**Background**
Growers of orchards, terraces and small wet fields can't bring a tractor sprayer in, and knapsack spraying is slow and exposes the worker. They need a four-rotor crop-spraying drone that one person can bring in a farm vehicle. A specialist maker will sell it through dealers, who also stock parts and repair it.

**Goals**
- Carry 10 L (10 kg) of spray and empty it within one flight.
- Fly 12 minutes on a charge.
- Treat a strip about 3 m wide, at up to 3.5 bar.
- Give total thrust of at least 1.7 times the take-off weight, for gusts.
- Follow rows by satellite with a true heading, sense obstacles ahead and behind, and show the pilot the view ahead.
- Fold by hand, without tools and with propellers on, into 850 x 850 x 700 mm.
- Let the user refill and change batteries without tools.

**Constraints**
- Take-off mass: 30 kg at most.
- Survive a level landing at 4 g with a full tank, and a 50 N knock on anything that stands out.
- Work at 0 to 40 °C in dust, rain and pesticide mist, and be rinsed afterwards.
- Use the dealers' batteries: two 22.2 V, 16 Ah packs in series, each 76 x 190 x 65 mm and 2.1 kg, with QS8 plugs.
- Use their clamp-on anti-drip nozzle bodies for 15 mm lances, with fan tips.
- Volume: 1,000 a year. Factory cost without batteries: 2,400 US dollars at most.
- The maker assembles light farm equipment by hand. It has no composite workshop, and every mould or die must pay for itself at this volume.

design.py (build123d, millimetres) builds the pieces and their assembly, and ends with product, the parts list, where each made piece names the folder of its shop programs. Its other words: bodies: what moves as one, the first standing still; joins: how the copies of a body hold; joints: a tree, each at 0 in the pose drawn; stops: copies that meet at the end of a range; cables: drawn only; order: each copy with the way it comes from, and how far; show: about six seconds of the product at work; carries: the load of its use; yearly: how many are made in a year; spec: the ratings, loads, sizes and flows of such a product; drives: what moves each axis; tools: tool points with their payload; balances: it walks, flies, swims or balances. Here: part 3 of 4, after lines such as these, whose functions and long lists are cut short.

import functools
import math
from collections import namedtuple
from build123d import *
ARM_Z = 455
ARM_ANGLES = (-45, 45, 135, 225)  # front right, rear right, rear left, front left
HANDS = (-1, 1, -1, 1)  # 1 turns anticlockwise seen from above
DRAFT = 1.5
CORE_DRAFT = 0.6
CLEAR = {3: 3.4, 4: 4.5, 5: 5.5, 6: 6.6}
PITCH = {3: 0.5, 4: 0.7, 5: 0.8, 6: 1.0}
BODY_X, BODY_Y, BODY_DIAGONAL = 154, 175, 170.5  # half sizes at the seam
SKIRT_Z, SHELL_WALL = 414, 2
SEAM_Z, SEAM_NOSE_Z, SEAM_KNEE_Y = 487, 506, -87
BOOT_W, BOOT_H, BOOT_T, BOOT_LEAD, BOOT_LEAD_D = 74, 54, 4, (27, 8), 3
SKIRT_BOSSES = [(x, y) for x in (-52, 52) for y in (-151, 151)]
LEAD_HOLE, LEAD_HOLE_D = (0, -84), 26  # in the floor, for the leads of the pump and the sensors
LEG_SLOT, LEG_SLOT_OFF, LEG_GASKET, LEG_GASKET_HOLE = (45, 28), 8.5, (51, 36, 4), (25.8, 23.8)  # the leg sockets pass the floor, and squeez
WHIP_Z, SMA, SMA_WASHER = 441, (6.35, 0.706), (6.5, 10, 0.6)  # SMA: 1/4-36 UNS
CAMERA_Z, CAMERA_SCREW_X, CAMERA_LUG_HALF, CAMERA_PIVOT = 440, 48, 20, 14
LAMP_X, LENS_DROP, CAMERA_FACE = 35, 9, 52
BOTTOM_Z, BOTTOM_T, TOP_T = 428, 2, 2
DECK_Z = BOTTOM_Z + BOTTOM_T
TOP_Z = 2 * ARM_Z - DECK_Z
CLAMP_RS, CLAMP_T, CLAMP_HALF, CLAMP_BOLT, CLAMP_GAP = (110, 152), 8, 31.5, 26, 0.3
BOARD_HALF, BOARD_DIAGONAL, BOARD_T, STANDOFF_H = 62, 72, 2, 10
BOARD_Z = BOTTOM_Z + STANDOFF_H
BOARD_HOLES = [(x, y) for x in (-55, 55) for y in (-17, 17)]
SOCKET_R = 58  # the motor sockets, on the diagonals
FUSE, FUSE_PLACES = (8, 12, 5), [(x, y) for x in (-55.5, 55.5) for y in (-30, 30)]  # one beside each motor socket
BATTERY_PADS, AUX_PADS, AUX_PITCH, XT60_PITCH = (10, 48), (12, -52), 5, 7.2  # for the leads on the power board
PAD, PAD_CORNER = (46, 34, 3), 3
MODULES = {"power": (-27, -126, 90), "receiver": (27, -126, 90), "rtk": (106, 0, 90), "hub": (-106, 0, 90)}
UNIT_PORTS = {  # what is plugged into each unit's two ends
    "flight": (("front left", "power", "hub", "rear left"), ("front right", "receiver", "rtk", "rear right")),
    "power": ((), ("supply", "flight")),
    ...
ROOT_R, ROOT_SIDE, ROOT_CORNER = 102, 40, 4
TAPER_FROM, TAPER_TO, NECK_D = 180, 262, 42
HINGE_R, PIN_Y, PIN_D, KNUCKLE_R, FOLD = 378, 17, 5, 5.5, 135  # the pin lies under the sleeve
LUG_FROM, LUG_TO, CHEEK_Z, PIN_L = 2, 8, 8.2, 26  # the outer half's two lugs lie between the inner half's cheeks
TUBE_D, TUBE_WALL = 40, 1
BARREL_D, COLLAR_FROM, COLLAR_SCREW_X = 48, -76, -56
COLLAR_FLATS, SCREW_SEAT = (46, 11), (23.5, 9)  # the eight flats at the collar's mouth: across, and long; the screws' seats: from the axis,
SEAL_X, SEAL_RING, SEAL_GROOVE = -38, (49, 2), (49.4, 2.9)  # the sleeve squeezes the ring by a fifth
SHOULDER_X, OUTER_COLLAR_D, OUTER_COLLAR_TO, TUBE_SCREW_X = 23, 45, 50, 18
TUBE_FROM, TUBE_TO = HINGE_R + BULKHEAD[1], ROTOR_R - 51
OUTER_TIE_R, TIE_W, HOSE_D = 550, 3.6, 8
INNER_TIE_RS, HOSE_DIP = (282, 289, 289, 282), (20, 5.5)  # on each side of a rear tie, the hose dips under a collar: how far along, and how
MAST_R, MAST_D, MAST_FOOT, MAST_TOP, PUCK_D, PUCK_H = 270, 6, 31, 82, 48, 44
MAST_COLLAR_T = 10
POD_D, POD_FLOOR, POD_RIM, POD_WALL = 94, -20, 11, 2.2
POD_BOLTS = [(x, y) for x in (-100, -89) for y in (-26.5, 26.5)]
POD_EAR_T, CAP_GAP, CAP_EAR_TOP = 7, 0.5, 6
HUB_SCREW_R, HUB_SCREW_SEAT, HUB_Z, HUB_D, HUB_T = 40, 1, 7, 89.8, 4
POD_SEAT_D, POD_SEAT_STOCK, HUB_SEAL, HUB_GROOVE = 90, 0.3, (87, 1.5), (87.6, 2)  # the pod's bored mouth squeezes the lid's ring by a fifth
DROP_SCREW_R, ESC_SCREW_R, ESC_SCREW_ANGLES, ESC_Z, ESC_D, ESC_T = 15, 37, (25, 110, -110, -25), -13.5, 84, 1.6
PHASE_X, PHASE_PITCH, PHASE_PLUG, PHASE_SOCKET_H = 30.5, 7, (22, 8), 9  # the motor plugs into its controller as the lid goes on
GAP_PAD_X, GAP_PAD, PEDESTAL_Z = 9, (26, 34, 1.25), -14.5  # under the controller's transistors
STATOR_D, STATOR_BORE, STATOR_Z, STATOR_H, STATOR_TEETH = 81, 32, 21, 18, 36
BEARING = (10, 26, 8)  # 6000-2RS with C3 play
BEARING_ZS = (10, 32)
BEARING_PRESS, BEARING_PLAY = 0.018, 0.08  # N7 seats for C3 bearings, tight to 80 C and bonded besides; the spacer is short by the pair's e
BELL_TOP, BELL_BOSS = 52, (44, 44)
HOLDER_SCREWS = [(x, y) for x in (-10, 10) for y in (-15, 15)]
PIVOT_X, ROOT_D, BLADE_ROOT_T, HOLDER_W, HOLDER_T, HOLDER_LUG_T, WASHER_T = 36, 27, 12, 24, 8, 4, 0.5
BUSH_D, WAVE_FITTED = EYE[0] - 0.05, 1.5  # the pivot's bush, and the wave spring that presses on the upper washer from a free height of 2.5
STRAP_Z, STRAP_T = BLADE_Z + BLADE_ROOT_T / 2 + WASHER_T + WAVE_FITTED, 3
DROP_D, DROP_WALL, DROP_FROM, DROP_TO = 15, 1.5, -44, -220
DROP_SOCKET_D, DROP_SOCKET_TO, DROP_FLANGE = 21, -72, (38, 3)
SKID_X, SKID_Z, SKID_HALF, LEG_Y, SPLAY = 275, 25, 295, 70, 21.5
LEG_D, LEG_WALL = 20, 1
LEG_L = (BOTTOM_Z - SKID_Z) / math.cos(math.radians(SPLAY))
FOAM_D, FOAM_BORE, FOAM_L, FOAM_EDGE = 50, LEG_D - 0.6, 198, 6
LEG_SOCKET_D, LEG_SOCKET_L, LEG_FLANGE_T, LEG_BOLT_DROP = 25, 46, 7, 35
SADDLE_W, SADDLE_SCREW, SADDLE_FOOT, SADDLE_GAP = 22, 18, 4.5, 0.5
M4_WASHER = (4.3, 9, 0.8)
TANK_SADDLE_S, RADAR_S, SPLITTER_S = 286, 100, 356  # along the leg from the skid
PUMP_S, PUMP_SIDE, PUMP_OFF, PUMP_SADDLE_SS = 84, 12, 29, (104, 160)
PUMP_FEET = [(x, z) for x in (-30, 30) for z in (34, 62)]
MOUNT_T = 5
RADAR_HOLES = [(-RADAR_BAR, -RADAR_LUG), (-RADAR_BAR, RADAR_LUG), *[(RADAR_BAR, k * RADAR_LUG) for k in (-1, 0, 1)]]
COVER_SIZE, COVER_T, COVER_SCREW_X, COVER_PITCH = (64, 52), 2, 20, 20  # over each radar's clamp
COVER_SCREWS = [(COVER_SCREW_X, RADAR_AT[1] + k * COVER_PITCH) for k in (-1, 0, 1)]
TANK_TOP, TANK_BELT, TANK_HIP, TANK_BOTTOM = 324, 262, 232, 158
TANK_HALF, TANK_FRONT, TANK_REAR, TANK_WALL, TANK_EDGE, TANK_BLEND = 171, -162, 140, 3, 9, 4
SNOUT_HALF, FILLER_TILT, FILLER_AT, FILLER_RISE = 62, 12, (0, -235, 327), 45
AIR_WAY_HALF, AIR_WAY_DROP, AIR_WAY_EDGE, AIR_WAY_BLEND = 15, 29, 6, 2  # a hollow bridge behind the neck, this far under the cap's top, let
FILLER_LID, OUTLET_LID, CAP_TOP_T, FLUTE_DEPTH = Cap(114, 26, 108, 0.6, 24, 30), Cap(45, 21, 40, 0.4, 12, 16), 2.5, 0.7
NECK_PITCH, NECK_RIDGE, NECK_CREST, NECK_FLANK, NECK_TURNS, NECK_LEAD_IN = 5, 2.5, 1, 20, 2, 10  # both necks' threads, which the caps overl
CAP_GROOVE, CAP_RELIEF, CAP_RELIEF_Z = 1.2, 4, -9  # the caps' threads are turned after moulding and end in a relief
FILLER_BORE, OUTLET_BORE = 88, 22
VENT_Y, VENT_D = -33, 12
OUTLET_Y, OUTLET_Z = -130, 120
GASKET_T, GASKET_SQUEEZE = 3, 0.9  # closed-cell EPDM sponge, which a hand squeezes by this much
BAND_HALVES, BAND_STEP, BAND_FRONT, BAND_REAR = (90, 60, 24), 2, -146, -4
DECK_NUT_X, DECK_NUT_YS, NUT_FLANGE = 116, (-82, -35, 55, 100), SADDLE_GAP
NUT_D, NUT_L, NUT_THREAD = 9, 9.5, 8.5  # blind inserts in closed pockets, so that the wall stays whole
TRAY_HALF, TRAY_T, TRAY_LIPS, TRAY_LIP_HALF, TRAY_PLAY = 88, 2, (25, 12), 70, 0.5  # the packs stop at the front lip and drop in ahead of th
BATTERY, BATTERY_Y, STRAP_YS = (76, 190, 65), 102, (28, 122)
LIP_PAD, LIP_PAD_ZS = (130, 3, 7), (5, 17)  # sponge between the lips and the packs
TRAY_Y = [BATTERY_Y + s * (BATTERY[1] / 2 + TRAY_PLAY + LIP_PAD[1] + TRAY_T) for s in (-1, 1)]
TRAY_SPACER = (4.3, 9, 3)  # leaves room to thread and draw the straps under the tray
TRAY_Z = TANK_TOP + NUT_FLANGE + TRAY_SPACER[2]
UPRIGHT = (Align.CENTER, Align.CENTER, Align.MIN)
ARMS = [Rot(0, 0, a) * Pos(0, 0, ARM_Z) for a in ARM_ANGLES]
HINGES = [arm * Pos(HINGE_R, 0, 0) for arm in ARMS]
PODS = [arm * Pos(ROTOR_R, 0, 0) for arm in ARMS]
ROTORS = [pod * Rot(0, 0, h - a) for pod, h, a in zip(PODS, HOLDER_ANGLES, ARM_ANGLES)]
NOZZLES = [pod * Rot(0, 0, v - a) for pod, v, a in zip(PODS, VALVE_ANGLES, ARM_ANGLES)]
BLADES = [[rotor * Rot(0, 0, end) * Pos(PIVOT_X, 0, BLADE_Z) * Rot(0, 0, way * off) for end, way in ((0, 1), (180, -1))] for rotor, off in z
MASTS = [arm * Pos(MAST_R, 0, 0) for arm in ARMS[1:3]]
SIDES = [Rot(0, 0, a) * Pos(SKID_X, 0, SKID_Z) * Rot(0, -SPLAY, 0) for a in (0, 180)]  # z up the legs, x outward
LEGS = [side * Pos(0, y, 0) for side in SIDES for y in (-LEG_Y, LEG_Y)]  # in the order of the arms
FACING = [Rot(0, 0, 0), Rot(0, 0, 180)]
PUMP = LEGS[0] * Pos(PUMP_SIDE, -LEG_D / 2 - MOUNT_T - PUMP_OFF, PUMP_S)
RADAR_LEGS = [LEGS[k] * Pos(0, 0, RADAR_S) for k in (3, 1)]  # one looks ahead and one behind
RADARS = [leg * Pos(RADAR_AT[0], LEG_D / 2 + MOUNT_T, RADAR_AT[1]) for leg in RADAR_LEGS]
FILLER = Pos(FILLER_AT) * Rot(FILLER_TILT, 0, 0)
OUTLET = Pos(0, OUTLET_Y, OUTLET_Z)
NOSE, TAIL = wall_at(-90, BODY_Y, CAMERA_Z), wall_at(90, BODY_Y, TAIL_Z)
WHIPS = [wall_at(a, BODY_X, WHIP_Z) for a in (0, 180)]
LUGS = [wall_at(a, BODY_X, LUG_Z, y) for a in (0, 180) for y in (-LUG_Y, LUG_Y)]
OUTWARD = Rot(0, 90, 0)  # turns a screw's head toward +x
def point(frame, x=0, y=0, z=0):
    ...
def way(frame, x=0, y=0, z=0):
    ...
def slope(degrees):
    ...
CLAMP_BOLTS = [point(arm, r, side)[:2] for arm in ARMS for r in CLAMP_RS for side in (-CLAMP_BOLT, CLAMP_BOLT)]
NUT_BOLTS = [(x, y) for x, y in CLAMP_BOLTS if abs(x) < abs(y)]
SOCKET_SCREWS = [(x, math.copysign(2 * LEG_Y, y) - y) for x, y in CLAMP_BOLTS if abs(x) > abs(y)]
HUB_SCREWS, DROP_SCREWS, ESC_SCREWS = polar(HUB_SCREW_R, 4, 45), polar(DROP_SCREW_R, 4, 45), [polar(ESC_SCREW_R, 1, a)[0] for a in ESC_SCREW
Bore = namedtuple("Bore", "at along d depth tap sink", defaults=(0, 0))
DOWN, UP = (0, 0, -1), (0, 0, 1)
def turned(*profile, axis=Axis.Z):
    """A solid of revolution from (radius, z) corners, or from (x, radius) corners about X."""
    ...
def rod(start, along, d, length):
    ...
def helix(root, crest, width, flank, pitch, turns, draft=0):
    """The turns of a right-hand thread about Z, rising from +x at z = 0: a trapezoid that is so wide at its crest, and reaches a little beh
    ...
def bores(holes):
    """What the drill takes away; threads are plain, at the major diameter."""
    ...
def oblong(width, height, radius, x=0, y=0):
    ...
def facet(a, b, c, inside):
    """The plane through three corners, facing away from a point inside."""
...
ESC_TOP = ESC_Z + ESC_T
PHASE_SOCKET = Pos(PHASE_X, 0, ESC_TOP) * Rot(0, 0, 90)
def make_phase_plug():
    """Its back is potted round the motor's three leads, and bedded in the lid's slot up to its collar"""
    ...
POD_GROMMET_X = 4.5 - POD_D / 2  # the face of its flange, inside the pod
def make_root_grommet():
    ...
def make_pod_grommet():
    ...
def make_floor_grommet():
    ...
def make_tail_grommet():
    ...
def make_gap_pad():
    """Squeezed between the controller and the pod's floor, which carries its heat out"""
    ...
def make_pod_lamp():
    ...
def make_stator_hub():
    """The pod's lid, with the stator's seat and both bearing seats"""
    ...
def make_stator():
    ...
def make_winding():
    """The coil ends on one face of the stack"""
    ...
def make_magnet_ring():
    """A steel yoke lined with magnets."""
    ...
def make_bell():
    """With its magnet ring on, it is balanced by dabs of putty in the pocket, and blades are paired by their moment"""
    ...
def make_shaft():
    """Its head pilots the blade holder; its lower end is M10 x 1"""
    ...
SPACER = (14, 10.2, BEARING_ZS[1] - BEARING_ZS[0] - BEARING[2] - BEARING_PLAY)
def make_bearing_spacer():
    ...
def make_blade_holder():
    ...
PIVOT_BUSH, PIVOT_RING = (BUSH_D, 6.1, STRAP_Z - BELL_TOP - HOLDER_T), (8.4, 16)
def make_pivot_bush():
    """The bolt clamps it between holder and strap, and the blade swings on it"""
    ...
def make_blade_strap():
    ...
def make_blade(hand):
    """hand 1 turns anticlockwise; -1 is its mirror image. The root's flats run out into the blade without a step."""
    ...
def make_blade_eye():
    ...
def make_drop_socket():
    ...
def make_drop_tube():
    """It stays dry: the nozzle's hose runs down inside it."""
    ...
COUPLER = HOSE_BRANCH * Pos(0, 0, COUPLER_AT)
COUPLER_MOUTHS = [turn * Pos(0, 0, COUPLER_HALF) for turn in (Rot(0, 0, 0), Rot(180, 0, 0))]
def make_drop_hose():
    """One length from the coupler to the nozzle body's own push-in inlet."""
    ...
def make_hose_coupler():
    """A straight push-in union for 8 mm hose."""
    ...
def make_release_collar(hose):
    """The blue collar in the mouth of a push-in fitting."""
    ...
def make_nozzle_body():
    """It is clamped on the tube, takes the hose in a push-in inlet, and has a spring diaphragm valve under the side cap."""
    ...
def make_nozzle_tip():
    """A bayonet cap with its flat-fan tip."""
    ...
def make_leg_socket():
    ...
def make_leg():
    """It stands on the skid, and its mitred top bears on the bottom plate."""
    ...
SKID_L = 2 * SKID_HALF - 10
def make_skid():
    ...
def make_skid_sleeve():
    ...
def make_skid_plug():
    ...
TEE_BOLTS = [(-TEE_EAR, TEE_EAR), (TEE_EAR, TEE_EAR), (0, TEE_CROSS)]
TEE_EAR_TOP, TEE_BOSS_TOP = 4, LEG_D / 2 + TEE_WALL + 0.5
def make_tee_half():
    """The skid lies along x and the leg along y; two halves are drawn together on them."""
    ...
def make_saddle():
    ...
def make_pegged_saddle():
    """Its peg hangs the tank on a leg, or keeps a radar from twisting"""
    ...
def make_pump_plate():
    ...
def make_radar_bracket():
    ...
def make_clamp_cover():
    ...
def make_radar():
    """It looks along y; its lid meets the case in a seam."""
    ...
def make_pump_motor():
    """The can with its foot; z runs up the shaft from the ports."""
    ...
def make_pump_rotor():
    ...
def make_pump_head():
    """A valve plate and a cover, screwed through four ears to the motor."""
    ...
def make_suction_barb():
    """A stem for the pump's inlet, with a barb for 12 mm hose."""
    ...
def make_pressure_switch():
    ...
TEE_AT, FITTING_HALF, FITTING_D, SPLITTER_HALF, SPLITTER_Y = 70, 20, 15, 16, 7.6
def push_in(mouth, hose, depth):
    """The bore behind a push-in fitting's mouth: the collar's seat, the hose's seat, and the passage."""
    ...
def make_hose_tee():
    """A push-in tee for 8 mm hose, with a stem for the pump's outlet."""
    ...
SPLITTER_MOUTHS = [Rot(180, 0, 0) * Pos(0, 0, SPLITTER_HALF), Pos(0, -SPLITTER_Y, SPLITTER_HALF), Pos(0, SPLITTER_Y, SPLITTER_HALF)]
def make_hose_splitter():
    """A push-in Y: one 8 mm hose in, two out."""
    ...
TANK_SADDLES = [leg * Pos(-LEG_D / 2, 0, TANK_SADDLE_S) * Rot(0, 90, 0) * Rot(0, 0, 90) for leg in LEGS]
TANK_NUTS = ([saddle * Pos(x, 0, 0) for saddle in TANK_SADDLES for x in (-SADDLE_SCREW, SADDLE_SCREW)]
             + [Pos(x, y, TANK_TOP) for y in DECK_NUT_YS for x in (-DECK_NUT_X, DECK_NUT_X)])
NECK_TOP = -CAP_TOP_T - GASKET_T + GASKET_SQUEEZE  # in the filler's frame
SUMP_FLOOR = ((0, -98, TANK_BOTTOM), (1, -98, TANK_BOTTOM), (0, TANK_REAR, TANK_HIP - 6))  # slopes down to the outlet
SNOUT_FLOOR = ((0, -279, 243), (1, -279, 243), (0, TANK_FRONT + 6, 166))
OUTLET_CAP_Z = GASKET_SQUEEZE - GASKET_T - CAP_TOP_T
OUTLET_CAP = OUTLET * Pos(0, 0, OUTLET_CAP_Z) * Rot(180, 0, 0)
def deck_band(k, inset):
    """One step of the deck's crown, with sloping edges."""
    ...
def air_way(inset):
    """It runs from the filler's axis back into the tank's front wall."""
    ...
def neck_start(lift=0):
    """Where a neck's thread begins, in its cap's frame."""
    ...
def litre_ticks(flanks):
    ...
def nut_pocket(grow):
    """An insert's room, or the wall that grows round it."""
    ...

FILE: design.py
@functools.cache
def tank_skin(inset=0):
    """A faceted body whose shoulders lie against the legs, a snout with the filler's neck, and the outlet's neck."""
    inside, edge = (0, -60, 260), TANK_EDGE - inset

    def along_y(a, b):
        return facet((a[0], 0, a[1]), (a[0], 1, a[1]), (b[0], 0, b[1]), inside)

    flanks = [Plane(point(SIDES[0], -LEG_D / 2), z_dir=way(SIDES[0], 1)), along_y((TANK_HALF, TANK_BELT), (TANK_HALF - 1, TANK_HIP)), along_y((TANK_HALF - 1, TANK_HIP), (SNOUT_HALF, TANK_BOTTOM)),
              facet((113, TANK_FRONT, TANK_TOP), (TANK_HALF, -104, 250), (110, TANK_FRONT, 180), inside),
              facet((122, TANK_REAR, TANK_TOP), (TANK_HALF, 104, 250), (122, TANK_REAR, 180), inside)]
    ends = [Plane((0, 0, TANK_TOP), z_dir=UP), Plane((0, 0, TANK_BOTTOM), z_dir=DOWN), Plane((0, TANK_FRONT, 0), z_dir=(0, -1, 0)), Plane((0, TANK_REAR, 0), z_dir=(0, 1, 0)), facet(*SUMP_FLOOR, inside)]
    snout = [Plane(FILLER * Pos(0, 0, -FILLER_RISE)), Plane(point(FILLER, 0, -SNOUT_HALF), z_dir=way(FILLER, y=-1)), facet(*SNOUT_FLOOR, inside), Plane((0, -135, 0), z_dir=(0, 1, 0))]
    with BuildPart() as part:
        add(faceted(both(flanks) + ends, inset, edge))
        add([deck_band(k, inset) for k in range(len(BAND_HALVES))])
        add(faceted(snout + both([Plane((SNOUT_HALF, 0, 0), z_dir=(1, 0, 0))]), inset, edge - 2))
        fillet(part.edges(Select.NEW), TANK_BLEND + inset)
        add(air_way(inset))
        fillet(part.edges(Select.NEW), AIR_WAY_BLEND + inset)
        for frame, cap, length in ((FILLER, FILLER_LID, FILLER_RISE), (OUTLET_CAP, OUTLET_LID, TANK_BOTTOM - OUTLET_Z - OUTLET_CAP_Z)):
            root = cap.thread / 2 - NECK_RIDGE
            add(frame * neck(root - inset, NECK_TOP - inset, -length - 8, 3.5 - inset))
            fillet(part.edges(Select.NEW), 1.5 + inset)
            if not inset:
                add([frame * neck_start() * turn for turn in helix(root, cap.thread / 2, NECK_CREST, NECK_FLANK, NECK_PITCH, NECK_TURNS)])
        if not inset:
            add(litre_ticks(both(flanks) + ends))
        add(copies(nut_pocket(inset), TANK_NUTS), mode=Mode.SUBTRACT)
    return part.part


def neck(r, end, root, edge):
    with BuildPart() as part:
        add(turned((0, end), (r, end), (r, root), (0, root)))
        fillet(part.edges().filter_by(GeomType.CIRCLE).sort_by_distance((0, 0, end))[0], edge)
    return part.part


LEVEL_SENSOR = Pos(38, -120, TANK_BOTTOM) * Rot(180, 0, 0)
TANK_HOLES = [Bore(point(OUTLET), UP, OUTLET_BORE, TANK_WALL + 2), Bore(point(LEVEL_SENSOR), UP, 10, TANK_WALL + 2)]


def make_tank():
    with BuildPart() as part:
        add(tank_skin())
        add(tank_skin(TANK_WALL), mode=Mode.SUBTRACT)
        add(FILLER * rod((0, 0, 0), DOWN, FILLER_BORE, 12), mode=Mode.SUBTRACT)
        add(bores(TANK_HOLES), mode=Mode.SUBTRACT)
    return part.part


def make_tank_nut():
    """A blind M4 insert, whose face stands proud of the wall. It is melted into its pocket and not moulded in"""
    with BuildPart() as part:
        add(neck(NUT_D / 2, -NUT_L, NUT_FLANGE, 1))
        add(rod((0, 0, NUT_FLANGE), DOWN, 4, NUT_THREAD), mode=Mode.SUBTRACT)
    return part.part


def cap_radii(cap):
    """Of its thread: the bore, and the groove's bottom."""
    return cap.thread / 2 - NECK_RIDGE + cap.play, cap.thread / 2 + cap.play


def cap_start(cap):
    """The groove lies with its lower flank close under the neck's ridge."""
    return neck_start((CAP_GROOVE - NECK_CREST) / 2 + cap.play * slope(NECK_FLANK) - 0.08)


def cap_room(cap):
    r, draft = cap_radii(cap)[0], slope(CORE_DRAFT) * (cap.height - CAP_TOP_T - 1) / 2
    return turned((0, -CAP_TOP_T), (r - draft, -CAP_TOP_T), (r + draft, 1 - cap.height), (r + draft + 0.8, -cap.height), (0, -cap.height))


def cap_moulding(cap, hole_y, hole_d):
    """A fluted cap with its top at z = 0."""
    r, lean = cap.d / 2, cap.height * slope(CORE_DRAFT)
    with BuildPart() as part:
        add(turned((0, 0), (r - lean, 0), (r, -cap.height), (0, -cap.height)))
        fillet(part.edges().filter_by(GeomType.CIRCLE).sort_by(Axis.Z)[-1], 2)
        with PolarLocations(r + cap.flute_d / 2 - FLUTE_DEPTH, cap.flutes):
            add(turned((0, 1), (cap.flute_d / 2 + lean, 1), (cap.flute_d / 2, 5 - cap.height), (cap.flute_d / 2 - 2, 3 - cap.height), (0, 3 - cap.height)), mode=Mode.SUBTRACT)
        add(cap_room(cap), mode=Mode.SUBTRACT)
        add(rod((0, hole_y, 0), DOWN, hole_d, CAP_TOP_T), mode=Mode.SUBTRACT)
    return part.part


def screw_cap(cap, moulding):
    bore, root = cap_radii(cap)
    with BuildPart() as part:
        add(moulding)
        add(rod((0, 0, CAP_RELIEF_Z - CAP_RELIEF / 2), UP, 2 * root + 0.1, CAP_RELIEF), mode=Mode.SUBTRACT)
        for turn in helix(bore, root, CAP_GROOVE, NECK_FLANK, NECK_PITCH, NECK_TURNS + 2):
            add(cap_start(cap) * Pos(0, 0, -2 * NECK_PITCH) * turn, mode=Mode.SUBTRACT)
    return part.part


def filler_cap_moulding():
    with BuildPart() as part:
        add(cap_moulding(FILLER_LID, VENT_Y, VENT_D))
        add(turned((0, 0), (4, 0), (3, -0.5), (0, -0.5)), mode=Mode.SUBTRACT)
    return part.part


def outlet_cap_moulding():
    return cap_moulding(OUTLET_LID, 0, 12.3)


def make_filler_cap():
    return screw_cap(FILLER_LID, filler_cap_moulding())


def make_outlet_cap():
    return screw_cap(OUTLET_LID, outlet_cap_moulding())


def make_gasket(outside, bore):
    with BuildPart() as part:
        add(tube(outside, (outside - bore) / 2, GASKET_T))
    return part.part


def make_filler_gasket():
    return make_gasket(2 * cap_radii(FILLER_LID)[0] + 0.6, FILLER_BORE)


def make_outlet_gasket():
    return make_gasket(2 * cap_radii(OUTLET_LID)[0] + 0.4, OUTLET_BORE)


def make_vent():
    with BuildPart() as part:
        r, catch = VENT_D / 2, -CAP_TOP_T - 0.05
        add(turned((1.5, -9), (r - 0.8, -9), (r + 0.4, catch - 1), (r + 0.4, catch), (r, catch), (r, 0), (12, 0), (12, 5), (9, 9), (1.5, 9)))
        with Locations(Rot(0, 0, 35)):
            with Locations((16, 0)):
                Box(12, 9, 7, align=UPRIGHT)
            with Locations((-13, 0)):
                Box(6, 6, 4, align=UPRIGHT)
    return part.part


SUMP_Z, SUMP_X, METER_TO = -16, 18, 68
SUMP_MOUTH, METER_MOUTH = (Pos(x, 0, SUMP_Z) * OUTWARD for x in (SUMP_X, METER_TO))


def make_sump_elbow():
    """A bulkhead push-in elbow."""
    with BuildPart() as part:
        add(turned((0, 6), (6, 6), (6, OUTLET_CAP_Z), (10, OUTLET_CAP_Z), (10, OUTLET_CAP_Z - 3), (8, OUTLET_CAP_Z - 3), (8, SUMP_Z - 5), (5.5, SUMP_Z - 8), (0, SUMP_Z - 8)))
        add(rod((0, 0, SUMP_Z), (1, 0, 0), 14, SUMP_X))
        add(rod((0, 0, 6), DOWN, 9, 10 - SUMP_Z), mode=Mode.SUBTRACT)
        add(push_in(SUMP_MOUTH, HOSE_D, SUMP_X), mode=Mode.SUBTRACT)
    return part.part


def make_flow_meter():
    """An in-line turbine with a stem at one end and a push-in mouth for 12 mm hose at the other."""
    with BuildPart() as part:
        with Locations((0, 0, SUMP_Z)):
            add(turned((SUMP_X - 10, 3), (SUMP_X - 10, 4), (33, 4), (33, 9), (44, 9), (45, 7.5), (52, 7.5), (53, 10), (METER_TO, 10), (METER_TO, 3), axis=Axis.X))
        add(push_in(METER_MOUTH, 12, 20), mode=Mode.SUBTRACT)
    return part.part


def make_strainer():
    """Its foot is the nut of the bulkhead elbow"""
    with BuildPart() as part:
        foot = OUTLET_CAP_Z + CAP_TOP_T
        add(turned((6, foot), (10, foot), (10, 48), (0, 48), (0, 47), (9, 47), (9, 6), (6, 6)))
        with Locations((0, 0, 27)):
            with PolarLocations(9.5, 10):
                Box(3, 2, 34, mode=Mode.SUBTRACT)
    return part.part


def make_level_sensor():
    with BuildPart() as part:
        catch = -TANK_WALL - 0.15
        add(turned((0, -11), (4.4, -7), (5.5, catch - 0.8), (5.5, catch), (5, catch), (5, 0), (9, 0), (9, 5), (6, 5), (6, 14), (0, 14)))
    return part.part


TRAY_SCREWS = [(x, y) for y in DECK_NUT_YS[2:] for x in (-DECK_NUT_X, DECK_NUT_X)]
STRAP_W, STRAP_THICK, STRAP_LAP, STRAP_SLOT = 20, 2, 50, 5


def tray_floor():
    """The flat between the two bends."""
    with BuildSketch() as sketch:
        add(oblong(2 * TRAY_HALF, TRAY_Y[1] - TRAY_Y[0] - 4 * TRAY_T - 4, 8, 0, BATTERY_Y))
        add(oblong(2 * TRAY_LIP_HALF, TRAY_Y[1] - TRAY_Y[0] - 4 * TRAY_T, 0, 0, BATTERY_Y))
        add(oblong(2 * DECK_NUT_X + 16, DECK_NUT_YS[3] - DECK_NUT_YS[2] + 16, 6, 0, sum(DECK_NUT_YS[2:]) / 2))
        with Locations(*TRAY_SCREWS):
            Circle(CLEAR[4] / 2, mode=Mode.SUBTRACT)
        with Locations([(s * (BATTERY[0] - 0.2 + STRAP_SLOT / 2), y) for s in (-1, 1) for y in STRAP_YS]):
            RectangleRounded(STRAP_SLOT, STRAP_W + 4, 1.5, mode=Mode.SUBTRACT)
        with Locations([(s * BATTERY[0] / 2, y) for s in (-1, 1) for y in (75, 164)]):
            RectangleRounded(50, 44, 10, mode=Mode.SUBTRACT)
    return sketch.sketch


def tray_lip(height):
    """Bent up on the +y side of y = 0, with rounded corners."""
    with BuildPart() as part:
        with BuildSketch(Plane.YZ):
            with Locations((0, 2 * TRAY_T)):
                Circle(2 * TRAY_T)
                Circle(TRAY_T, mode=Mode.SUBTRACT)
            Rectangle(2 * TRAY_T, 2 * TRAY_T, align=Align.MIN, mode=Mode.INTERSECT)
            with Locations((TRAY_T, 2 * TRAY_T)):
                Rectangle(TRAY_T, height - 2 * TRAY_T, align=Align.MIN)
        extrude(amount=TRAY_LIP_HALF, both=True)
        fillet(part.edges().filter_by(Axis.Y).group_by(Axis.Z)[-1], 2 * TRAY_T)
    return part.part


def make_battery_tray():
    with BuildPart() as part:
        extrude(tray_floor(), amount=TRAY_T)
        add(Pos(0, TRAY_Y[0] + 2 * TRAY_T, 0) * Rot(0, 0, 180) * tray_lip(TRAY_LIPS[0]))
        add(Pos(0, TRAY_Y[1] - 2 * TRAY_T, 0) * tray_lip(TRAY_LIPS[1]))
    return part.part


def make_lip_pad():
    with BuildPart() as part:
        Box(*LIP_PAD, align=UPRIGHT)
    return part.part


BATTERY_SOCKET = Pos(0, BATTERY[1] / 2, 30) * Rot(-90, 0, 0)


def make_battery():
    with BuildPart() as part:
        Box(*BATTERY, align=UPRIGHT)
        fillet(part.edges().filter_by(Axis.Y), 4)
        extrude(BATTERY_SOCKET * keyed(QS8[0] - 2, QS8[1] - 2), amount=-7, mode=Mode.SUBTRACT)
    return part.part


def make_battery_strap():
    """It laps and is drawn tight on the flank, where a hand reaches it between the legs"""
    height = TRAY_T + PAD[2] + BATTERY[2]
    with BuildPart() as part:
        with BuildSketch(Plane.XZ):
            with Locations((0, height / 2 - TRAY_T)):
                RectangleRounded(2 * (BATTERY[0] + STRAP_THICK), height + 2 * STRAP_THICK, 1 + STRAP_THICK)
                RectangleRounded(2 * BATTERY[0], height, 1, mode=Mode.SUBTRACT)
            with Locations((BATTERY[0] + 1.5 * STRAP_THICK, height / 2)):
                Rectangle(STRAP_THICK, STRAP_LAP)
        extrude(amount=STRAP_W / 2, both=True)
    return part.part


# ================================================================ standard parts
def screw(d, length, head, key, floor):
    with BuildPart() as part:
        add(turned((0, -length), (0.39 * d, -length), (d / 2, 0.12 * d - length), *head, (0, head[-1][1])))
        with BuildSketch(Plane.XY.offset(floor)):
            RegularPolygon(key / 2, 6, major_radius=False)
        extrude(amount=d, mode=Mode.SUBTRACT)
    return part.part


def cap_screw(d, length):
    """ISO 4762"""
    r, key = {3: (2.75, 2.5), 4: (3.5, 3)}[d]
    return screw(d, length, [(d / 2, 0), (r, 0), (r, 0.9 * d), (0.9 * r, d)], key, 0.45 * d)


def button_screw(d, length):
    """ISO 7380"""
    r = 0.95 * d
    return screw(d, length, [(d / 2, 0), (r, 0), (r, 0.08 * d), (0.9 * r, 0.22 * d), (0.42 * r, 0.55 * d)], {3: 2, 4: 2.5, 6: 4}[d], 0.2 * d)


def set_screw(length):
    """ISO 4026, M3"""
    return screw(3, length, [(1.5, 0)], 1.5, -2)


def tapping_screw(length):
    """Pan head, 2.9 mm"""
    with BuildPart() as part:
        add(turned((0, -length), (0.3, -length), (1.45, 2.3 - length), (1.45, 0), (2.75, 0), (2.75, 1.4), (1.8, 2.4), (0, 2.4)))
        with Locations((0, 0, 2.4)):
            Box(2.8, 0.7, 2.4, mode=Mode.SUBTRACT)
            Box(0.7, 2.8, 2.4, mode=Mode.SUBTRACT)
    return part.part


def nut(d, flats, height, crown=0):
    with BuildPart() as part:
        with BuildSketch():
            RegularPolygon(flats / 2, 6, major_radius=False)
        extrude(amount=height)
        if crown:
            add(turned((0, height), (0.47 * flats, height), (0.4 * flats, crown), (0, crown)))
        Hole(d / 2, 20)
    return part.part


def ring(bore, outside, height):
    return tube(outside, (outside - bore) / 2, height)


def clinch_nut():
    return turned((2, -0.9), (2.7, -0.9), (2.7, 0), (3.95, 0), (3.95, 2), (2, 2))


def dowel(d, length):
    return turned((0, 0), (d / 2 - 0.5, 0), (d / 2, 0.5), (d / 2, length - 0.5), (d / 2 - 0.5, length), (0, length))


def bearing_outer():
    bore, outside, width = BEARING
    return turned((7.7, 0.5), (10.6, 0.5), (10.6, 0), (outside / 2, 0), (outside / 2, width), (10.6, width), (10.6, width - 0.5), (7.7, width - 0.5))


def o_ring(bore, cord):
    with BuildPart() as part:
        Torus((bore + cord) / 2, cord / 2)
    return part.part


# ================================================================ places
FLIP, ALONG_X = Rot(180, 0, 0), Rot(0, 0, 90) * Rot(90, 0, 0)  # upside down; z along the arm and y up


def on(frames, *offsets):
    """Each offset in each frame, frame by frame."""
    return [frame * offset for frame in frames for offset in offsets]


def at_height(places, z, turn=Rot(0, 0, 0)):
    return [Pos(x, y, z) * turn for x, y in places]


def copies(piece, places):
    return [place * piece for place in places]


BOARD_TOP = BOARD_Z + BOARD_T
MOTOR_SOCKETS = [Rot(0, 0, a) * Pos(SOCKET_R, 0, BOARD_TOP) * Rot(0, 0, -90) for a in ARM_ANGLES]  # XT60 and XT30: the chamfered end, at +x, is minus
MOTOR_SOCKET_H, MOTOR_PLUG_H = 9, 6
PADS = {"flight": Pos(0, 0, BOARD_TOP), **{name: Pos(x, y, DECK_Z) * Rot(0, 0, a) for name, (x, y, a) in MODULES.items()}}
UNITS = {name: pad * Pos(0, 0, PAD[2]) for name, pad in PADS.items()}
PORTS = {(unit, lead): UNITS[unit] * unit_port(unit, end, k) for unit, ends in UNIT_PORTS.items() for end, leads in zip((-1, 1), ends) for k, lead in enumerate(leads)}
SUPPLY_SOCKETS = [Pos(hand * AUX_PADS[0], AUX_PADS[1], BOARD_TOP) for hand in (1, -1)]  # pump, power module
PLUGS = {kind: [key for key in PORTS if plug_kind(key[1]) == kind] for kind in PLUG_SIZES}
BOOTS = [arm * Pos(BODY_DIAGONAL + (ARM_Z - SEAM_Z) * slope(DRAFT), 0, 0) * ALONG_X for arm in ARMS]
SPARE_HOLES = ((0, 1), (1, 1), (2, -1), (3, -1), (3, 1))  # the boot, and the side
NOSE_SIDES = [NOSE, NOSE * FLIP]
LEG_TOPS = on(LEGS, Pos(0, 0, LEG_L))
TEES = on(LEGS, ALONG_X, Rot(0, 0, 180) * ALONG_X)  # outer half, inner half
SKIDS = on(SIDES, Rot(90, 0, 0))
SKID_ENDS = on(SKIDS, Pos(0, 0, 0), FLIP)
FACE_ON = Pos(0, -LEG_D / 2, 0) * Rot(-90, 0, 0)  # a saddle behind its leg, drawing it against a plate in front
SADDLES = TANK_SADDLES + on(RADAR_LEGS, FACING[1] * FACE_ON) + [LEGS[0] * Pos(0, 0, s) * FACE_ON for s in PUMP_SADDLE_SS]
SADDLE_NAMES = [f"Pegged saddle-{k + 1}" for k in range(6)] + ["Saddle-1", "Saddle-2"]
SADDLE_SEATS = on(SADDLES, *at_height([(-SADDLE_SCREW, 0), (SADDLE_SCREW, 0)], SADDLE_GAP + SADDLE_FOOT))
LEG_BOLT_SEATS = [[top * FACING[k % 2] * Pos(0, s * (LEG_SOCKET_D / 2 + 0.28), -LEG_BOLT_DROP) * Rot(-90 * s, 0, 0) for k, top in enumerate(LEG_TOPS)] for s in (-1, 1)]  # heads, nuts
TEE_SEATS = [*at_height(TEE_BOLTS[:2], TEE_EAR_TOP), *at_height(TEE_BOLTS[2:], TEE_BOSS_TOP)]
WASHERED = Pos(0, 0, M4_WASHER[2])
SPLITTER_LEGS = [LEGS[k] * Pos(0, 0, SPLITTER_S) for k in (0, 3)]
SPLITTERS = on(SPLITTER_LEGS, Pos((LEG_D + FITTING_D) / 2, 0, 0))

COUPLERS = on(PODS, COUPLER)
INLET_MOUTHS, DROP_MOUTHS = (on(COUPLERS, mouth) for mouth in COUPLER_MOUTHS)
BATTERIES = [Pos(s * BATTERY[0] / 2, BATTERY_Y, TRAY_Z + TRAY_T + PAD[2]) for s in (1, -1)]
BATTERY_SEATS = [Pos(s * BATTERY[0] / 2, y, TRAY_Z + TRAY_T) for s in (1, -1) for y in STRAP_YS]
LIP_PADS = [Pos(0, TRAY_Y[0] + TRAY_T + LIP_PAD[1] / 2, TRAY_Z + z) for z in LIP_PAD_ZS] + [Pos(0, TRAY_Y[1] - TRAY_T - LIP_PAD[1] / 2, TRAY_Z + LIP_PAD_ZS[0])]
COLLARS = INLET_MOUTHS + on(SPLITTERS, *SPLITTER_MOUTHS) + [OUTLET * SUMP_MOUTH] + DROP_MOUTHS
ALL_BLADES = [blade for pair in BLADES for blade in pair]

if __name__ == "__main__":
    assembly = Compound(children=[
        Pos(0, 0, BOTTOM_Z) * make_bottom_plate(),  # Bottom plate-1
        Pos(0, 0, TOP_Z) * make_top_plate(),  # Top plate-1
        Pos(0, 0, 0) * make_skirt(),  # Skirt-1
        Pos(0, 0, 0) * make_canopy(),  # Canopy-1
        *copies(tapping_screw(9.5), at_height(SKIRT_BOSSES, DECK_Z)),  # Skirt screw
        *copies(tube(4, 0.5, -4), on(LUGS, Pos(-SHELL_WALL - 0.05, 0, 0) * OUTWARD)),  # Canopy insert
        *copies(button_screw(3, 6), on(LUGS, OUTWARD)),  # Canopy screw
        Pos(0, 0, 0) * make_canopy_gasket(),  # Canopy gasket-1
        *copies(make_arm_boot(), BOOTS),  # Arm boot
        *copies(make_blanking_plug(), [BOOTS[k] * Pos(side * BOOT_LEAD[0], BOOT_LEAD[1], BOOT_LEAD[1] * slope(DRAFT) - SHELL_WALL - 1.5) for k, side in SPARE_HOLES]),  # Blanking plug
        Pos(*LEAD_HOLE, SKIRT_Z + SHELL_WALL) * make_floor_grommet(),  # Floor grommet-1
        TAIL * Pos(-SHELL_WALL, 0, 0) * ALONG_X * make_tail_grommet(),  # Tail grommet-1
        *copies(make_leg_gasket(), on(LEG_SLOTS, Pos(0, 0, SKIRT_Z - LEG_GASKET[2]))),  # Leg gasket
        *copies(make_arm_clamp(), on(ARMS, *[Pos(r, 0, 0) * turn * ALONG_X * Pos(0, 0, -CLAMP_T / 2) for turn in (FLIP, Rot(0, 0, 0)) for r in CLAMP_RS])),  # Arm clamp
        *copies(cap_screw(4, 60), at_height(CLAMP_BOLTS, TOP_Z + TOP_T)),  # Clamp bolt
        *copies(clinch_nut(), at_height(NUT_BOLTS, BOTTOM_Z, FLIP)),  # Clinch nut
        *copies(ring(3, 4.2, STANDOFF_H), at_height(BOARD_HOLES, BOTTOM_Z)),  # Standoff
        Pos(0, 0, BOARD_Z) * make_power_board(),  # Power board-1
        *copies(cap_screw(3, 8), at_height(BOARD_HOLES, BOARD_TOP)),  # Board screw
        *copies(make_socket(*XT60, MOTOR_SOCKET_H), MOTOR_SOCKETS),  # Motor socket
        *copies(make_motor_fuse(), at_height(FUSE_PLACES, BOARD_TOP)),  # Motor fuse
        *copies(make_plug(*XT60, MOTOR_PLUG_H), on(MOTOR_SOCKETS, Pos(0, 0, MOTOR_SOCKET_H))),  # Motor plug
        *copies(make_foam_pad(), [*PADS.values(), *BATTERY_SEATS]),  # Foam pad
        UNITS["flight"] * make_module("flight"),  # Flight controller-1
        UNITS["power"] * make_module("power"),  # Power module-1
        UNITS["receiver"] * make_module("receiver"),  # Receiver-1
        UNITS["rtk"] * make_module("rtk"),  # Positioning unit-1
        UNITS["hub"] * make_module("hub"),  # Bus hub-1
        *copies(make_socket(*XT30, MOTOR_SOCKET_H), SUPPLY_SOCKETS),  # Supply socket
        *copies(make_plug(*PLUG_SIZES["Supply plug"]), on(SUPPLY_SOCKETS, Pos(0, 0, MOTOR_SOCKET_H)) + [PORTS["power", "supply"]]),  # Supply plug
        *copies(make_plug(*PLUG_SIZES["Signal plug"]), [PORTS[key] for key in PLUGS["Signal plug"]]),  # Signal plug
        *copies(make_plug(*PLUG_SIZES["Antenna plug"]), [PORTS[key] for key in PLUGS["Antenna plug"]]),  # Antenna plug
        *copies(make_whip_antenna(), WHIPS),  # Whip antenna
        *copies(ring(*SMA_WASHER), on(WHIPS, Pos(-SHELL_WALL, 0, 0) * Rot(0, -90, 0))),  # Antenna washer
        *copies(nut(SMA[0], 8, 2), on(WHIPS, Pos(-SHELL_WALL - SMA_WASHER[2], 0, 0) * Rot(0, -90, 0))),  # Antenna nut
        *copies(make_camera_bracket(), NOSE_SIDES),  # Camera bracket
        *copies(button_screw(3, 8), on(NOSE_SIDES, Pos(BRACKET_T, CAMERA_SCREW_X, 0) * OUTWARD)),  # Bracket screw
        *copies(nut(3, 5.5, 2.4, 4), on(NOSE_SIDES, Pos(-SHELL_WALL, CAMERA_SCREW_X, 0) * Rot(0, -90, 0))),  # Bracket nut
        NOSE * make_camera(),  # Camera-1
        *copies(make_lens(24), [NOSE * Pos(CAMERA_FACE - 3, y, -LENS_DROP) * OUTWARD for y in (-LAMP_X, LAMP_X)]),  # Camera lamp
        NOSE * Pos(CAMERA_FACE - 3, 0, -LENS_DROP) * OUTWARD * make_lens(12),  # Camera lens-1
        *copies(cap_screw(3, 8), on(NOSE_SIDES, Pos(CAMERA_PIVOT, CAMERA_LUG_HALF + BRACKET_T, 0) * Rot(-90, 0, 0))),  # Camera screw

        *copies(make_inner_arm(), on(ARMS, ON_EDGE.inverse())),  # Inner arm
        *copies(make_root_grommet(), on(ARMS, Pos(ROOT_R, 0, 0) * ALONG_X)),  # Root grommet
        *copies(make_inner_hinge(), HINGES),  # Inner hinge
        *copies(button_screw(3, 6), on(HINGES, *[turn * Pos(COLLAR_SCREW_X, 0, SCREW_SEAT[0]) for turn in RADIAL])),  # Collar screw
        *copies(o_ring(*SEAL_RING), on(HINGES, Pos(SEAL_X, 0, 0) * OUTWARD)),  # Sleeve seal
        *copies(dowel(PIN_D, PIN_L), on(HINGES, Pos(0, PIN_Y, -PIN_L / 2))),  # Hinge pin
        *copies(make_outer_hinge(), HINGES),  # Outer hinge
        *copies(make_lock_sleeve(), HINGES),  # Lock sleeve
        *copies(make_arm_tube(), on(ARMS, Pos(TUBE_FROM, 0, 0))),  # Arm tube
        *copies(set_screw(5), on(HINGES, *[turn * Pos(TUBE_SCREW_X, 0, BARREL_D / 2 - 0.2) for turn in RADIAL[::2]])),  # Tube screw
        *copies(make_cable_tie(NECK_D, HOSE_D), [arm * Pos(r, 0, 0) * ALONG_X for arm, r in zip(ARMS, INNER_TIE_RS)]),  # Inner tie
        *copies(make_cable_tie(TUBE_D, HOSE_D), on(ARMS, Pos(OUTER_TIE_R, 0, 0) * ALONG_X)),  # Outer tie
        *copies(make_mast_collar(), on(MASTS, ALONG_X * Pos(0, 0, -MAST_COLLAR_T / 2))),  # Mast collar
        *copies(cap_screw(3, 14), on(MASTS, Pos(0, PINCH_AT, 7))),  # Pinch screw
        *copies(make_mast(), on(MASTS, Pos(0, 0, MAST_FOOT))),  # Mast
        *copies(make_satellite_antenna(), on(MASTS, Pos(0, 0, MAST_TOP))),  # Satellite antenna

        *copies(make_pod_base(), PODS),  # Pod base
        *copies(make_pod_cap(), PODS),  # Pod cap
        *copies(cap_screw(4, 12), on(PODS, *at_height(POD_BOLTS, CAP_EAR_TOP))),  # Pod bolt
        *copies(make_pod_lamp(), on(PODS, Pos(POD_LAMP_X, 0, POD_FLOOR))),  # Pod lamp
        *copies(make_pod_grommet(), on(PODS, Pos(POD_GROMMET_X, 0, 0) * ALONG_X)),  # Pod grommet
        *copies(make_gap_pad(), on(PODS, Pos(GAP_PAD_X, 0, PEDESTAL_Z))),  # Gap pad
        *copies(make_controller_board(), on(PODS, Pos(0, 0, ESC_Z))),  # Controller board
        *copies(make_socket(*PHASE_PLUG, PHASE_SOCKET_H), on(PODS, PHASE_SOCKET)),  # Phase socket
        *copies(cap_screw(3, 8), on(PODS, *at_height(ESC_SCREWS, ESC_TOP))),  # Controller screw
        *copies(make_stator_hub(), PODS),  # Stator hub
        *copies(o_ring(*HUB_SEAL), on(PODS, Pos(0, 0, HUB_Z + HUB_T / 2))),  # Pod seal
        *copies(make_phase_plug(), on(PODS, PHASE_SOCKET * Pos(0, 0, PHASE_SOCKET_H))),  # Phase plug
        *copies(cap_screw(3, 30), on(PODS, *at_height(HUB_SCREWS, POD_FLOOR + HUB_SCREW_SEAT, FLIP))),  # Hub screw
        *copies(make_stator(), PODS),  # Stator
        *copies(make_winding(), on(PODS, Pos(0, 0, STATOR_Z) * FLIP, Pos(0, 0, STATOR_Z + STATOR_H))),  # Winding
        *copies(bearing_outer(), on(PODS, *[Pos(0, 0, z) for z in BEARING_ZS])),  # Bearing outer ring
        *copies(ring(BEARING[0], 15.1, BEARING[2]), on(ROTORS, Pos(0, 0, BEARING_ZS[0] + BEARING_PLAY), Pos(0, 0, BEARING_ZS[1]))),  # Bearing inner ring
        *copies(make_bearing_spacer(), on(ROTORS, Pos(0, 0, BEARING_ZS[1] - SPACER[2]))),  # Bearing spacer
        *copies(make_shaft(), ROTORS),  # Shaft
        *copies(nut(10, 16, 5), on(ROTORS, Pos(0, 0, BEARING_ZS[0] + BEARING_PLAY) * FLIP)),  # Shaft nut
        *copies(make_bell(), ROTORS),  # Bell
        *copies(make_magnet_ring(), ROTORS),  # Magnet ring
        *copies(make_blade_holder(), on(ROTORS, Pos(0, 0, BELL_TOP))),  # Blade holder
        *copies(cap_screw(3, 10), on(ROTORS, *at_height(HOLDER_SCREWS, BELL_TOP + HOLDER_LUG_T))),  # Holder screw
        *copies(make_blade(-1), BLADES[0] + BLADES[2]),  # Clockwise blade
        *copies(make_blade(1), BLADES[1] + BLADES[3]),  # Anticlockwise blade
        *copies(make_blade_eye(), ALL_BLADES),  # Blade eye
        *copies(make_pivot_bush(), on(ALL_BLADES, Pos(0, 0, -BLADE_ROOT_T / 2 - WASHER_T))),  # Pivot bush
        *copies(ring(*PIVOT_RING, WASHER_T), on(ALL_BLADES, Pos(0, 0, -BLADE_ROOT_T / 2 - WASHER_T))),  # Blade washer
        *copies(ring(*PIVOT_RING, WASHER_T), on(ALL_BLADES, Pos(0, 0, BLADE_ROOT_T / 2))),  # Friction washer
        *copies(ring(*PIVOT_RING, WAVE_FITTED), on(ALL_BLADES, Pos(0, 0, BLADE_ROOT_T / 2 + WASHER_T))),  # Wave spring
        *copies(make_blade_strap(), on(ROTORS, Pos(0, 0, STRAP_Z))),  # Blade strap
        *copies(button_screw(6, 25), on(ROTORS, *at_height([(PIVOT_X, 0), (-PIVOT_X, 0)], STRAP_Z + STRAP_T))),  # Pivot bolt
        *copies(make_drop_socket(), PODS),  # Drop socket
        *copies(cap_screw(3, 8), on(PODS, *at_height(DROP_SCREWS, POD_FLOOR - DROP_FLANGE[1], FLIP))),  # Drop screw
        *copies(make_drop_tube(), on(PODS, Pos(0, 0, DROP_TO))),  # Drop tube
        *copies(make_drop_hose(), PODS),  # Drop hose
        *copies(make_hose_coupler(), COUPLERS),  # Hose coupler
        *copies(make_nozzle_body(), NOZZLES),  # Nozzle body
        *copies(make_nozzle_tip(), NOZZLES),  # Nozzle tip

        *copies(make_leg_socket(), LEG_TOPS),  # Leg socket
        *copies(button_screw(4, 8), at_height(SOCKET_SCREWS, DECK_Z)),  # Socket screw
        *copies(make_leg(), LEGS),  # Leg
        *copies(ring(*M4_WASHER), LEG_BOLT_SEATS[0] + LEG_BOLT_SEATS[1]),  # Leg washer
        *copies(cap_screw(4, 35), on(LEG_BOLT_SEATS[0], WASHERED)),  # Leg bolt
        *copies(nut(4, 7, 3.2, 5), on(LEG_BOLT_SEATS[1], WASHERED)),  # Leg nut
        *copies(make_tee_half(), TEES),  # Tee half
        *copies(ring(*M4_WASHER), on(TEES, *TEE_SEATS)),  # Tee washer
        *copies(cap_screw(4, 16), on(TEES[::2], *on(TEE_SEATS[:2], WASHERED))),  # Tee screw
        *copies(cap_screw(4, 35), on(TEES[::2], *on(TEE_SEATS[2:], WASHERED))),  # Tee bolt
        *copies(nut(4, 7, 3.2, 5), on(TEES[1::2], *on(TEE_SEATS, WASHERED))),  # Tee nut
        *copies(make_skid(), SKIDS),  # Skid
        *copies(make_skid_sleeve(), on(SKID_ENDS, Pos(0, 0, SKID_HALF - FOAM_L))),  # Skid sleeve
        *copies(make_skid_plug(), on(SKID_ENDS, Pos(0, 0, SKID_L / 2))),  # Skid plug
        *copies(make_pegged_saddle(), SADDLES[:6]),  # Pegged saddle
        *copies(make_saddle(), SADDLES[6:]),  # Saddle
        *copies(ring(*M4_WASHER), SADDLE_SEATS[:8]),  # Tank washer
        *copies(cap_screw(4, 12), on(SADDLE_SEATS[:8], WASHERED)),  # Tank screw
        *copies(cap_screw(4, 10), SADDLE_SEATS[8:]),  # Saddle screw

        Pos(0, 0, 0) * make_tank(),  # Tank-1
        *copies(make_tank_nut(), TANK_NUTS),  # Tank nut
        FILLER * make_filler_cap(),  # Filler cap-1
        FILLER * Pos(0, 0, -CAP_TOP_T - GASKET_T) * make_filler_gasket(),  # Filler gasket-1
        FILLER * Pos(0, VENT_Y, 0) * make_vent(),  # Vent-1
        OUTLET_CAP * make_outlet_cap(),  # Outlet cap-1
        OUTLET * Pos(0, 0, GASKET_SQUEEZE - GASKET_T) * make_outlet_gasket(),  # Outlet gasket-1
        OUTLET * make_sump_elbow(),  # Sump elbow-1
        OUTLET * make_flow_meter(),  # Flow meter-1
        OUTLET * make_strainer(),  # Strainer-1
        LEVEL_SENSOR * make_level_sensor(),  # Level sensor-1
        *copies(ring(*TRAY_SPACER), at_height(TRAY_SCREWS, TRAY_Z - TRAY_SPACER[2])),  # Tray washer
        Pos(0, 0, TRAY_Z) * make_battery_tray(),  # Battery tray-1
        *copies(button_screw(4, 12), at_height(TRAY_SCREWS, TRAY_Z + TRAY_T)),  # Tray screw
        *copies(make_lip_pad(), LIP_PADS),  # Lip pad
        *copies(make_battery(), BATTERIES),  # Battery
        *copies(make_plug(*QS8, BATTERY_PLUG_H), on(BATTERIES, BATTERY_SOCKET)),  # Battery plug
        *copies(make_battery_strap(), [Pos(0, y, TRAY_Z + TRAY_T) for y in STRAP_YS]),  # Battery strap
        LEGS[0] * Pos(0, -LEG_D / 2, 0) * Rot(90, 0, 0) * make_pump_plate(),  # Pump plate-1
        PUMP * make_pump_motor(),  # Pump motor-1
        PUMP * make_pump_rotor(),  # Pump rotor-1
        PUMP * make_pump_head(),  # Pump head-1
        PUMP * make_pressure_switch(),  # Pressure switch-1
        *copies(cap_screw(4, 8), [PUMP * Pos(x, PUMP_OFF - 3, z) * Rot(90, 0, 0) for x, z in PUMP_FEET]),  # Pump screw
        PUMP * make_suction_barb(),  # Suction barb-1
        PUMP * make_hose_tee(),  # Hose tee-1
        *copies(make_hose_splitter(), SPLITTERS),  # Hose splitter
        *copies(make_cable_tie(LEG_D, FITTING_D), on(SPLITTER_LEGS, Pos(0, 0, 4 - SPLITTER_HALF) * Rot(0, 0, 90))),  # Leg tie
        *copies(make_release_collar(HOSE_D), COLLARS),  # Release collar
        OUTLET * METER_MOUTH * make_release_collar(12),  # Suction collar-1
        *copies(make_radar_bracket(), on(RADAR_LEGS, Pos(0, LEG_D / 2 + MOUNT_T, 0) * Rot(90, 0, 0))),  # Radar bracket
        *copies(make_clamp_cover(), on(RADAR_LEGS, Pos(0, LEG_D / 2 + MOUNT_T + COVER_T, 0) * Rot(90, 0, 0))),  # Clamp cover
        *copies(button_screw(3, 6), on(RADAR_LEGS, *[Pos(x, LEG_D / 2 + MOUNT_T + COVER_T, z) * Rot(-90, 0, 0) for x, z in COVER_SCREWS])),  # Cover screw
        *copies(make_radar(), RADARS),  # Radar
        *copies(cap_screw(3, 8), on(RADARS, *[Pos(x, 3, z) * Rot(-90, 0, 0) for x, z in RADAR_HOLES])),  # Radar screw
    ])


# ================================================================ product
ARM_NAMES = ("front right", "rear right", "rear left", "front left")
BLADE_SWING = 102
SLEEVE_TURNS = 25


def one(name, k):
    return f"{name}-{k + 1}"


def some(name, k, each):
    """The k-th run of so many copies."""
    return [one(name, k * each + j) for j in range(each)]


def every(name, count):
    return some(name, 0, count)


def blades(k):
    return some("Anticlockwise blade" if HANDS[k] > 0 else "Clockwise blade", k // 2, 2)


def coupler_collars(k):
    return [one("Release collar", k), one("Release collar", len(COLLARS) - 4 + k)]


def made(name, material, finish, **more):
    return {name: {"folder": name.lower().replace(" ", "_"), "material": material, "finish": finish, **more}}


def bought(name, what, finish=None, grams=None, **more):
    return {name: {"bought": what, **({"finish": finish} if finish else {}), **({"grams": grams} if grams else {}), **more}}


def thread(male, d, pitch, start, end):
    return {"male": male, "d": d, "pitch": pitch, "from": list(start), "to": list(end)}


NYLON, BAR, SHEET, CASTING = "PA6-GF30", "aluminium 6061-T6", "aluminium 5052-H32", "aluminium A380"
ANODISED = "black anodised"
BLACK, BLACK_METAL, RED, BLUE, WHITE = "black plastic", "black paint", "#ee3415 plastic", "#1467f0 plastic", "#e4e6e8 plastic"
RED_WIRE, BLACK_WIRE, CLEAR_HOSE = "red rubber", "black rubber", "#dfe3e6 plastic"
PUMP_UNIT = "diaphragm pump 5 L/min at 3.5 bar with brushless motor 48 V 60 W, driver and pressure switch"
STATOR = "frameless motor stator 81 x 18, wound for 100 rpm/V, 48 V 80 A"
PIVOT_WASHER = "nylon shim washer 8.4 x 16 x 0.5"
CAMERA = "sealed camera with two LED lamps 12 V 6 W"
NOZZLE = "clamp-on anti-drip nozzle body for a 15 mm lance, with push-in inlet for 8 mm hose, bayonet cap and 110-015 fan tip"
# Screws in metal threads are set with thread locker, which also seals those in the pods, and the others have nylon-insert nuts or cut their own thread
SCREWS = {
    "Skirt screw": "TAPPING 2.9x9.5", "Canopy screw": "ISO7380 M3x6", "Collar screw": "ISO7380 M3x6", "Clamp bolt": "ISO4762 M4x60", "Clinch nut": "CLINCH M4",
    "Standoff": "STANDOFF M3x10", "Board screw": "ISO4762 M3x8", "Bracket screw": "ISO7380 M3x8", "Bracket nut": "ISO10511 M3",
    "Camera screw": "ISO4762 M3x8", "Tube screw": "ISO4026 M3x5", "Pinch screw": "ISO4762 M3x14", "Pod bolt": "ISO4762 M4x12",
    "Controller screw": "ISO4762 M3x8", "Hub screw": "ISO4762 M3x30", "Shaft nut": "ISO4035 M10x1", "Holder screw": "ISO4762 M3x10",
    "Drop screw": "ISO4762 M3x8", "Socket screw": "ISO7380 M4x8", "Leg bolt": "ISO4762 M4x35", "Leg nut": "ISO10511 M4", "Tee screw": "ISO4762 M4x16", "Tee bolt": "ISO4762 M4x35",
    "Tee nut": "ISO10511 M4", "Tank screw": "ISO4762 M4x12", "Saddle screw": "ISO4762 M4x10", "Tray screw": "ISO7380 M4x12", "Pump screw": "ISO4762 M4x8", "Radar screw": "ISO4762 M3x8",
    "Leg washer": "ISO7089 M4", "Tee washer": "ISO7089 M4", "Tank washer": "ISO7089 M4", "Cover screw": "ISO7380 M3x6",
}
pieces = {
    **made("Canopy", "ASA", RED), **made("Skirt", "ASA", RED), **made("Arm boot", "rubber EPDM", "black rubber"),
    **made("Bottom plate", BAR, ANODISED), **made("Top plate", BAR, ANODISED), **made("Arm clamp", BAR, ANODISED),
    **made("Power board", "FR4", BLACK), **made("Foam pad", "foam", "dark grey foam"), **made("Camera bracket", SHEET, ANODISED),
    **made("Floor grommet", "rubber EPDM", "black rubber"), **made("Tail grommet", "rubber EPDM", "black rubber"), **made("Leg gasket", "foam", "dark grey foam"),
    **made("Inner arm", NYLON, BLACK), **made("Inner hinge", CASTING, BLACK_METAL), **made("Outer hinge", CASTING, BLACK_METAL), **made("Lock sleeve", NYLON, BLACK),
    **made("Arm tube", BAR, ANODISED), **made("Root grommet", "rubber EPDM", "black rubber"), **made("Pod grommet", "rubber EPDM", "black rubber"), **made("Mast collar", BAR, ANODISED),
    **made("Mast", "aluminium 7075-T6", ANODISED, threads=[thread(True, MAST_THREAD, PITCH[MAST_THREAD], (0, 0, MAST_L + 2), (0, 0, MAST_L + MAST_STUD))]),
    **made("Pod base", CASTING, BLACK_METAL), **made("Pod cap", CASTING, BLACK_METAL), **made("Controller board", "FR4", "green plastic"),
    **made("Stator hub", BAR, ANODISED), **made("Bell", BAR, ANODISED), **made("Shaft", "stainless steel 303", "stainless steel"), **made("Bearing spacer", BAR, "aluminium"),
    **made("Blade holder", "aluminium 7075-T6", ANODISED), **made("Blade strap", "aluminium 7075-T6", ANODISED), **made("Pivot bush", "stainless steel 303", "stainless steel"),
    **made("Clockwise blade", NYLON, "#2e2f31 plastic"), **made("Anticlockwise blade", NYLON, "#2e2f31 plastic"),
    **made("Blade eye", "brass C360", "brass"), **made("Drop socket", NYLON, BLACK), **made("Drop tube", BAR, ANODISED),
    **made("Leg socket", CASTING, BLACK_METAL), **made("Leg", BAR, ANODISED), **made("Skid", BAR, ANODISED), **made("Tee half", NYLON, BLACK),
    **made("Skid sleeve", "foam", "#38393b foam"), **made("Saddle", NYLON, BLACK), **made("Pegged saddle", NYLON, BLACK), **made("Pump plate", BAR, ANODISED), **made("Radar bracket", BAR, "aluminium"),
    **made("Clamp cover", BAR, ANODISED),
    **made("Tank", "HDPE", WHITE), **made("Filler cap", "PP", BLUE), **made("Outlet cap", "PP", WHITE),
    **made("Filler gasket", "foam", "dark grey foam"), **made("Outlet gasket", "foam", "dark grey foam"), **made("Battery tray", SHEET, ANODISED),
    **{name: {"bought": size, "finish": "stainless steel"} for name, size in SCREWS.items()}, **bought("Pivot bolt", "ISO7380 M6x25", "blackened steel"),
    **bought("Canopy insert", "INSERT M3x4"), **bought("Tray washer", "nylon spacer 4.3 x 9 x 3", "white plastic", material="PA6"), **bought("Sleeve seal", "ORING 49x2", material="rubber EPDM"),
    **bought("Hinge pin", "hardened stainless dowel pin ISO 8734 5 x 26", "stainless steel", material="stainless steel 420"),
    **bought("Blade washer", PIVOT_WASHER, "white plastic", material="PA6"), **bought("Friction washer", PIVOT_WASHER, "white plastic", material="PA6"),
    **bought("Wave spring", "wave spring 8.4 x 16, free height 2.5, 80 N at 1.5", "stainless steel", 0.5, material="stainless steel 304"),
    **bought("Gap pad", "thermal gap pad 26 x 34 x 1.25, 5 W/mK", "grey rubber", 3, material="silicone"),
    **bought("Bearing outer ring", "BEARING 6000"), **bought("Bearing inner ring", "BEARING 6000"),
    **bought("Stator", STATOR, "steel", 250), **bought("Winding", STATOR, "copper", 45),
    **bought("Magnet ring", "frameless motor rotor 94 x 37 with 40 magnets", BLACK_METAL, 170),
    **bought("Pod lamp", "LED position lamp 12 V 1 W", "white plastic", 3),
    **bought("Canopy gasket", "self-adhesive closed-cell EPDM sponge strip 2 x 2", "dark grey foam", material="foam"), **bought("Blanking plug", "rubber blanking plug for a 3 mm hole", "black rubber", material="rubber EPDM"),
    **bought("Supply socket", "XT30 board socket 30 A", "yellow plastic", 1), **bought("Supply plug", "XT30 plug 30 A", "yellow plastic", 1),
    **bought("Signal plug", "keyed latching signal plug, 4 poles", "white plastic", 0.3), **bought("Antenna plug", "keyed coaxial plug", BLACK, 1),
    **bought("Pod seal", "ORING 87x1.5", material="rubber EPDM"),
    **bought("Phase socket", "keyed three-pole board socket, 3.5 mm bullets, 60 A", "yellow plastic", 5), **bought("Phase plug", "keyed three-pole panel plug, 3.5 mm bullets, 60 A, potted", "yellow plastic", 7),
    **bought("Motor fuse", "surface-mounted fuse 60 A 72 V DC, 12 x 8, blows within 5 s at 150 A", "white plastic", 1),
    **bought("Motor socket", "XT60 board socket 60 A", "yellow plastic", 4), **bought("Motor plug", "XT60 plug 60 A", "yellow plastic", 4),
    **bought("Battery plug", "QS8-S anti-spark plug 110 A, 300 A peak", BLACK, 25),
    **bought("Flight controller", "flight controller 5 V 3 W with gyros, accelerometers and barometer", BLACK_METAL, 87),
    **bought("Power module", "power module 48 V to 5 V and 12 V, 30 W, fused", BLACK_METAL, 41), **bought("Receiver", "radio and video receiver 2.4 GHz 12 V 3 W", "dark grey paint", 30),
    **bought("Positioning unit", "two-antenna satellite positioning unit with compass 12 V 2 W", BLACK_METAL, 90), **bought("Bus hub", "CAN bus hub 12 V 1 W", BLACK_METAL, 35),
    **bought("Whip antenna", "elbow whip antenna 2.4 GHz, SMA bulkhead", BLACK, 14, threads=[thread(True, *SMA, (0, 0, 0), (-9, 0, 0))]),
    **bought("Antenna nut", "SMA jam nut 1/4-36 UNS", "brass", material="brass C360", threads=[thread(False, *SMA, (0, 0, 0), (0, 0, 2))]),
    **bought("Antenna washer", "SMA toothed lock washer", "brass", material="phosphor bronze"),
    **bought("Satellite antenna", "helical satellite antenna 48 x 44", "#2b2c30 plastic", 32, threads=[thread(False, MAST_THREAD, PITCH[MAST_THREAD], (0, 0, 0), (0, 0, 10))]),
    **bought("Camera", CAMERA, BLACK, 70, threads=[thread(False, 3, PITCH[3], (CAMERA_PIVOT, s * CAMERA_LUG_HALF, 0), (CAMERA_PIVOT, s * (CAMERA_LUG_HALF - 8), 0)) for s in (-1, 1)]),
    **bought("Camera lamp", CAMERA, "white plastic", 3), **bought("Camera lens", CAMERA, "dark grey plastic", 1),
    **bought("Radar", "sealed 24 GHz radar 12 V 2 W", "#26272a plastic", 95),
    **bought("Inner tie", "cable tie 3.6 x 200", BLACK, 1, material="PA6"), **bought("Outer tie", "cable tie 3.6 x 200", BLACK, 1, material="PA6"),
    **bought("Leg tie", "cable tie 3.6 x 150", "white plastic", 1, material="PA6"),
    **bought("Skid plug", "ribbed end plug for 20 mm tube", BLACK, 2, material="LDPE"),
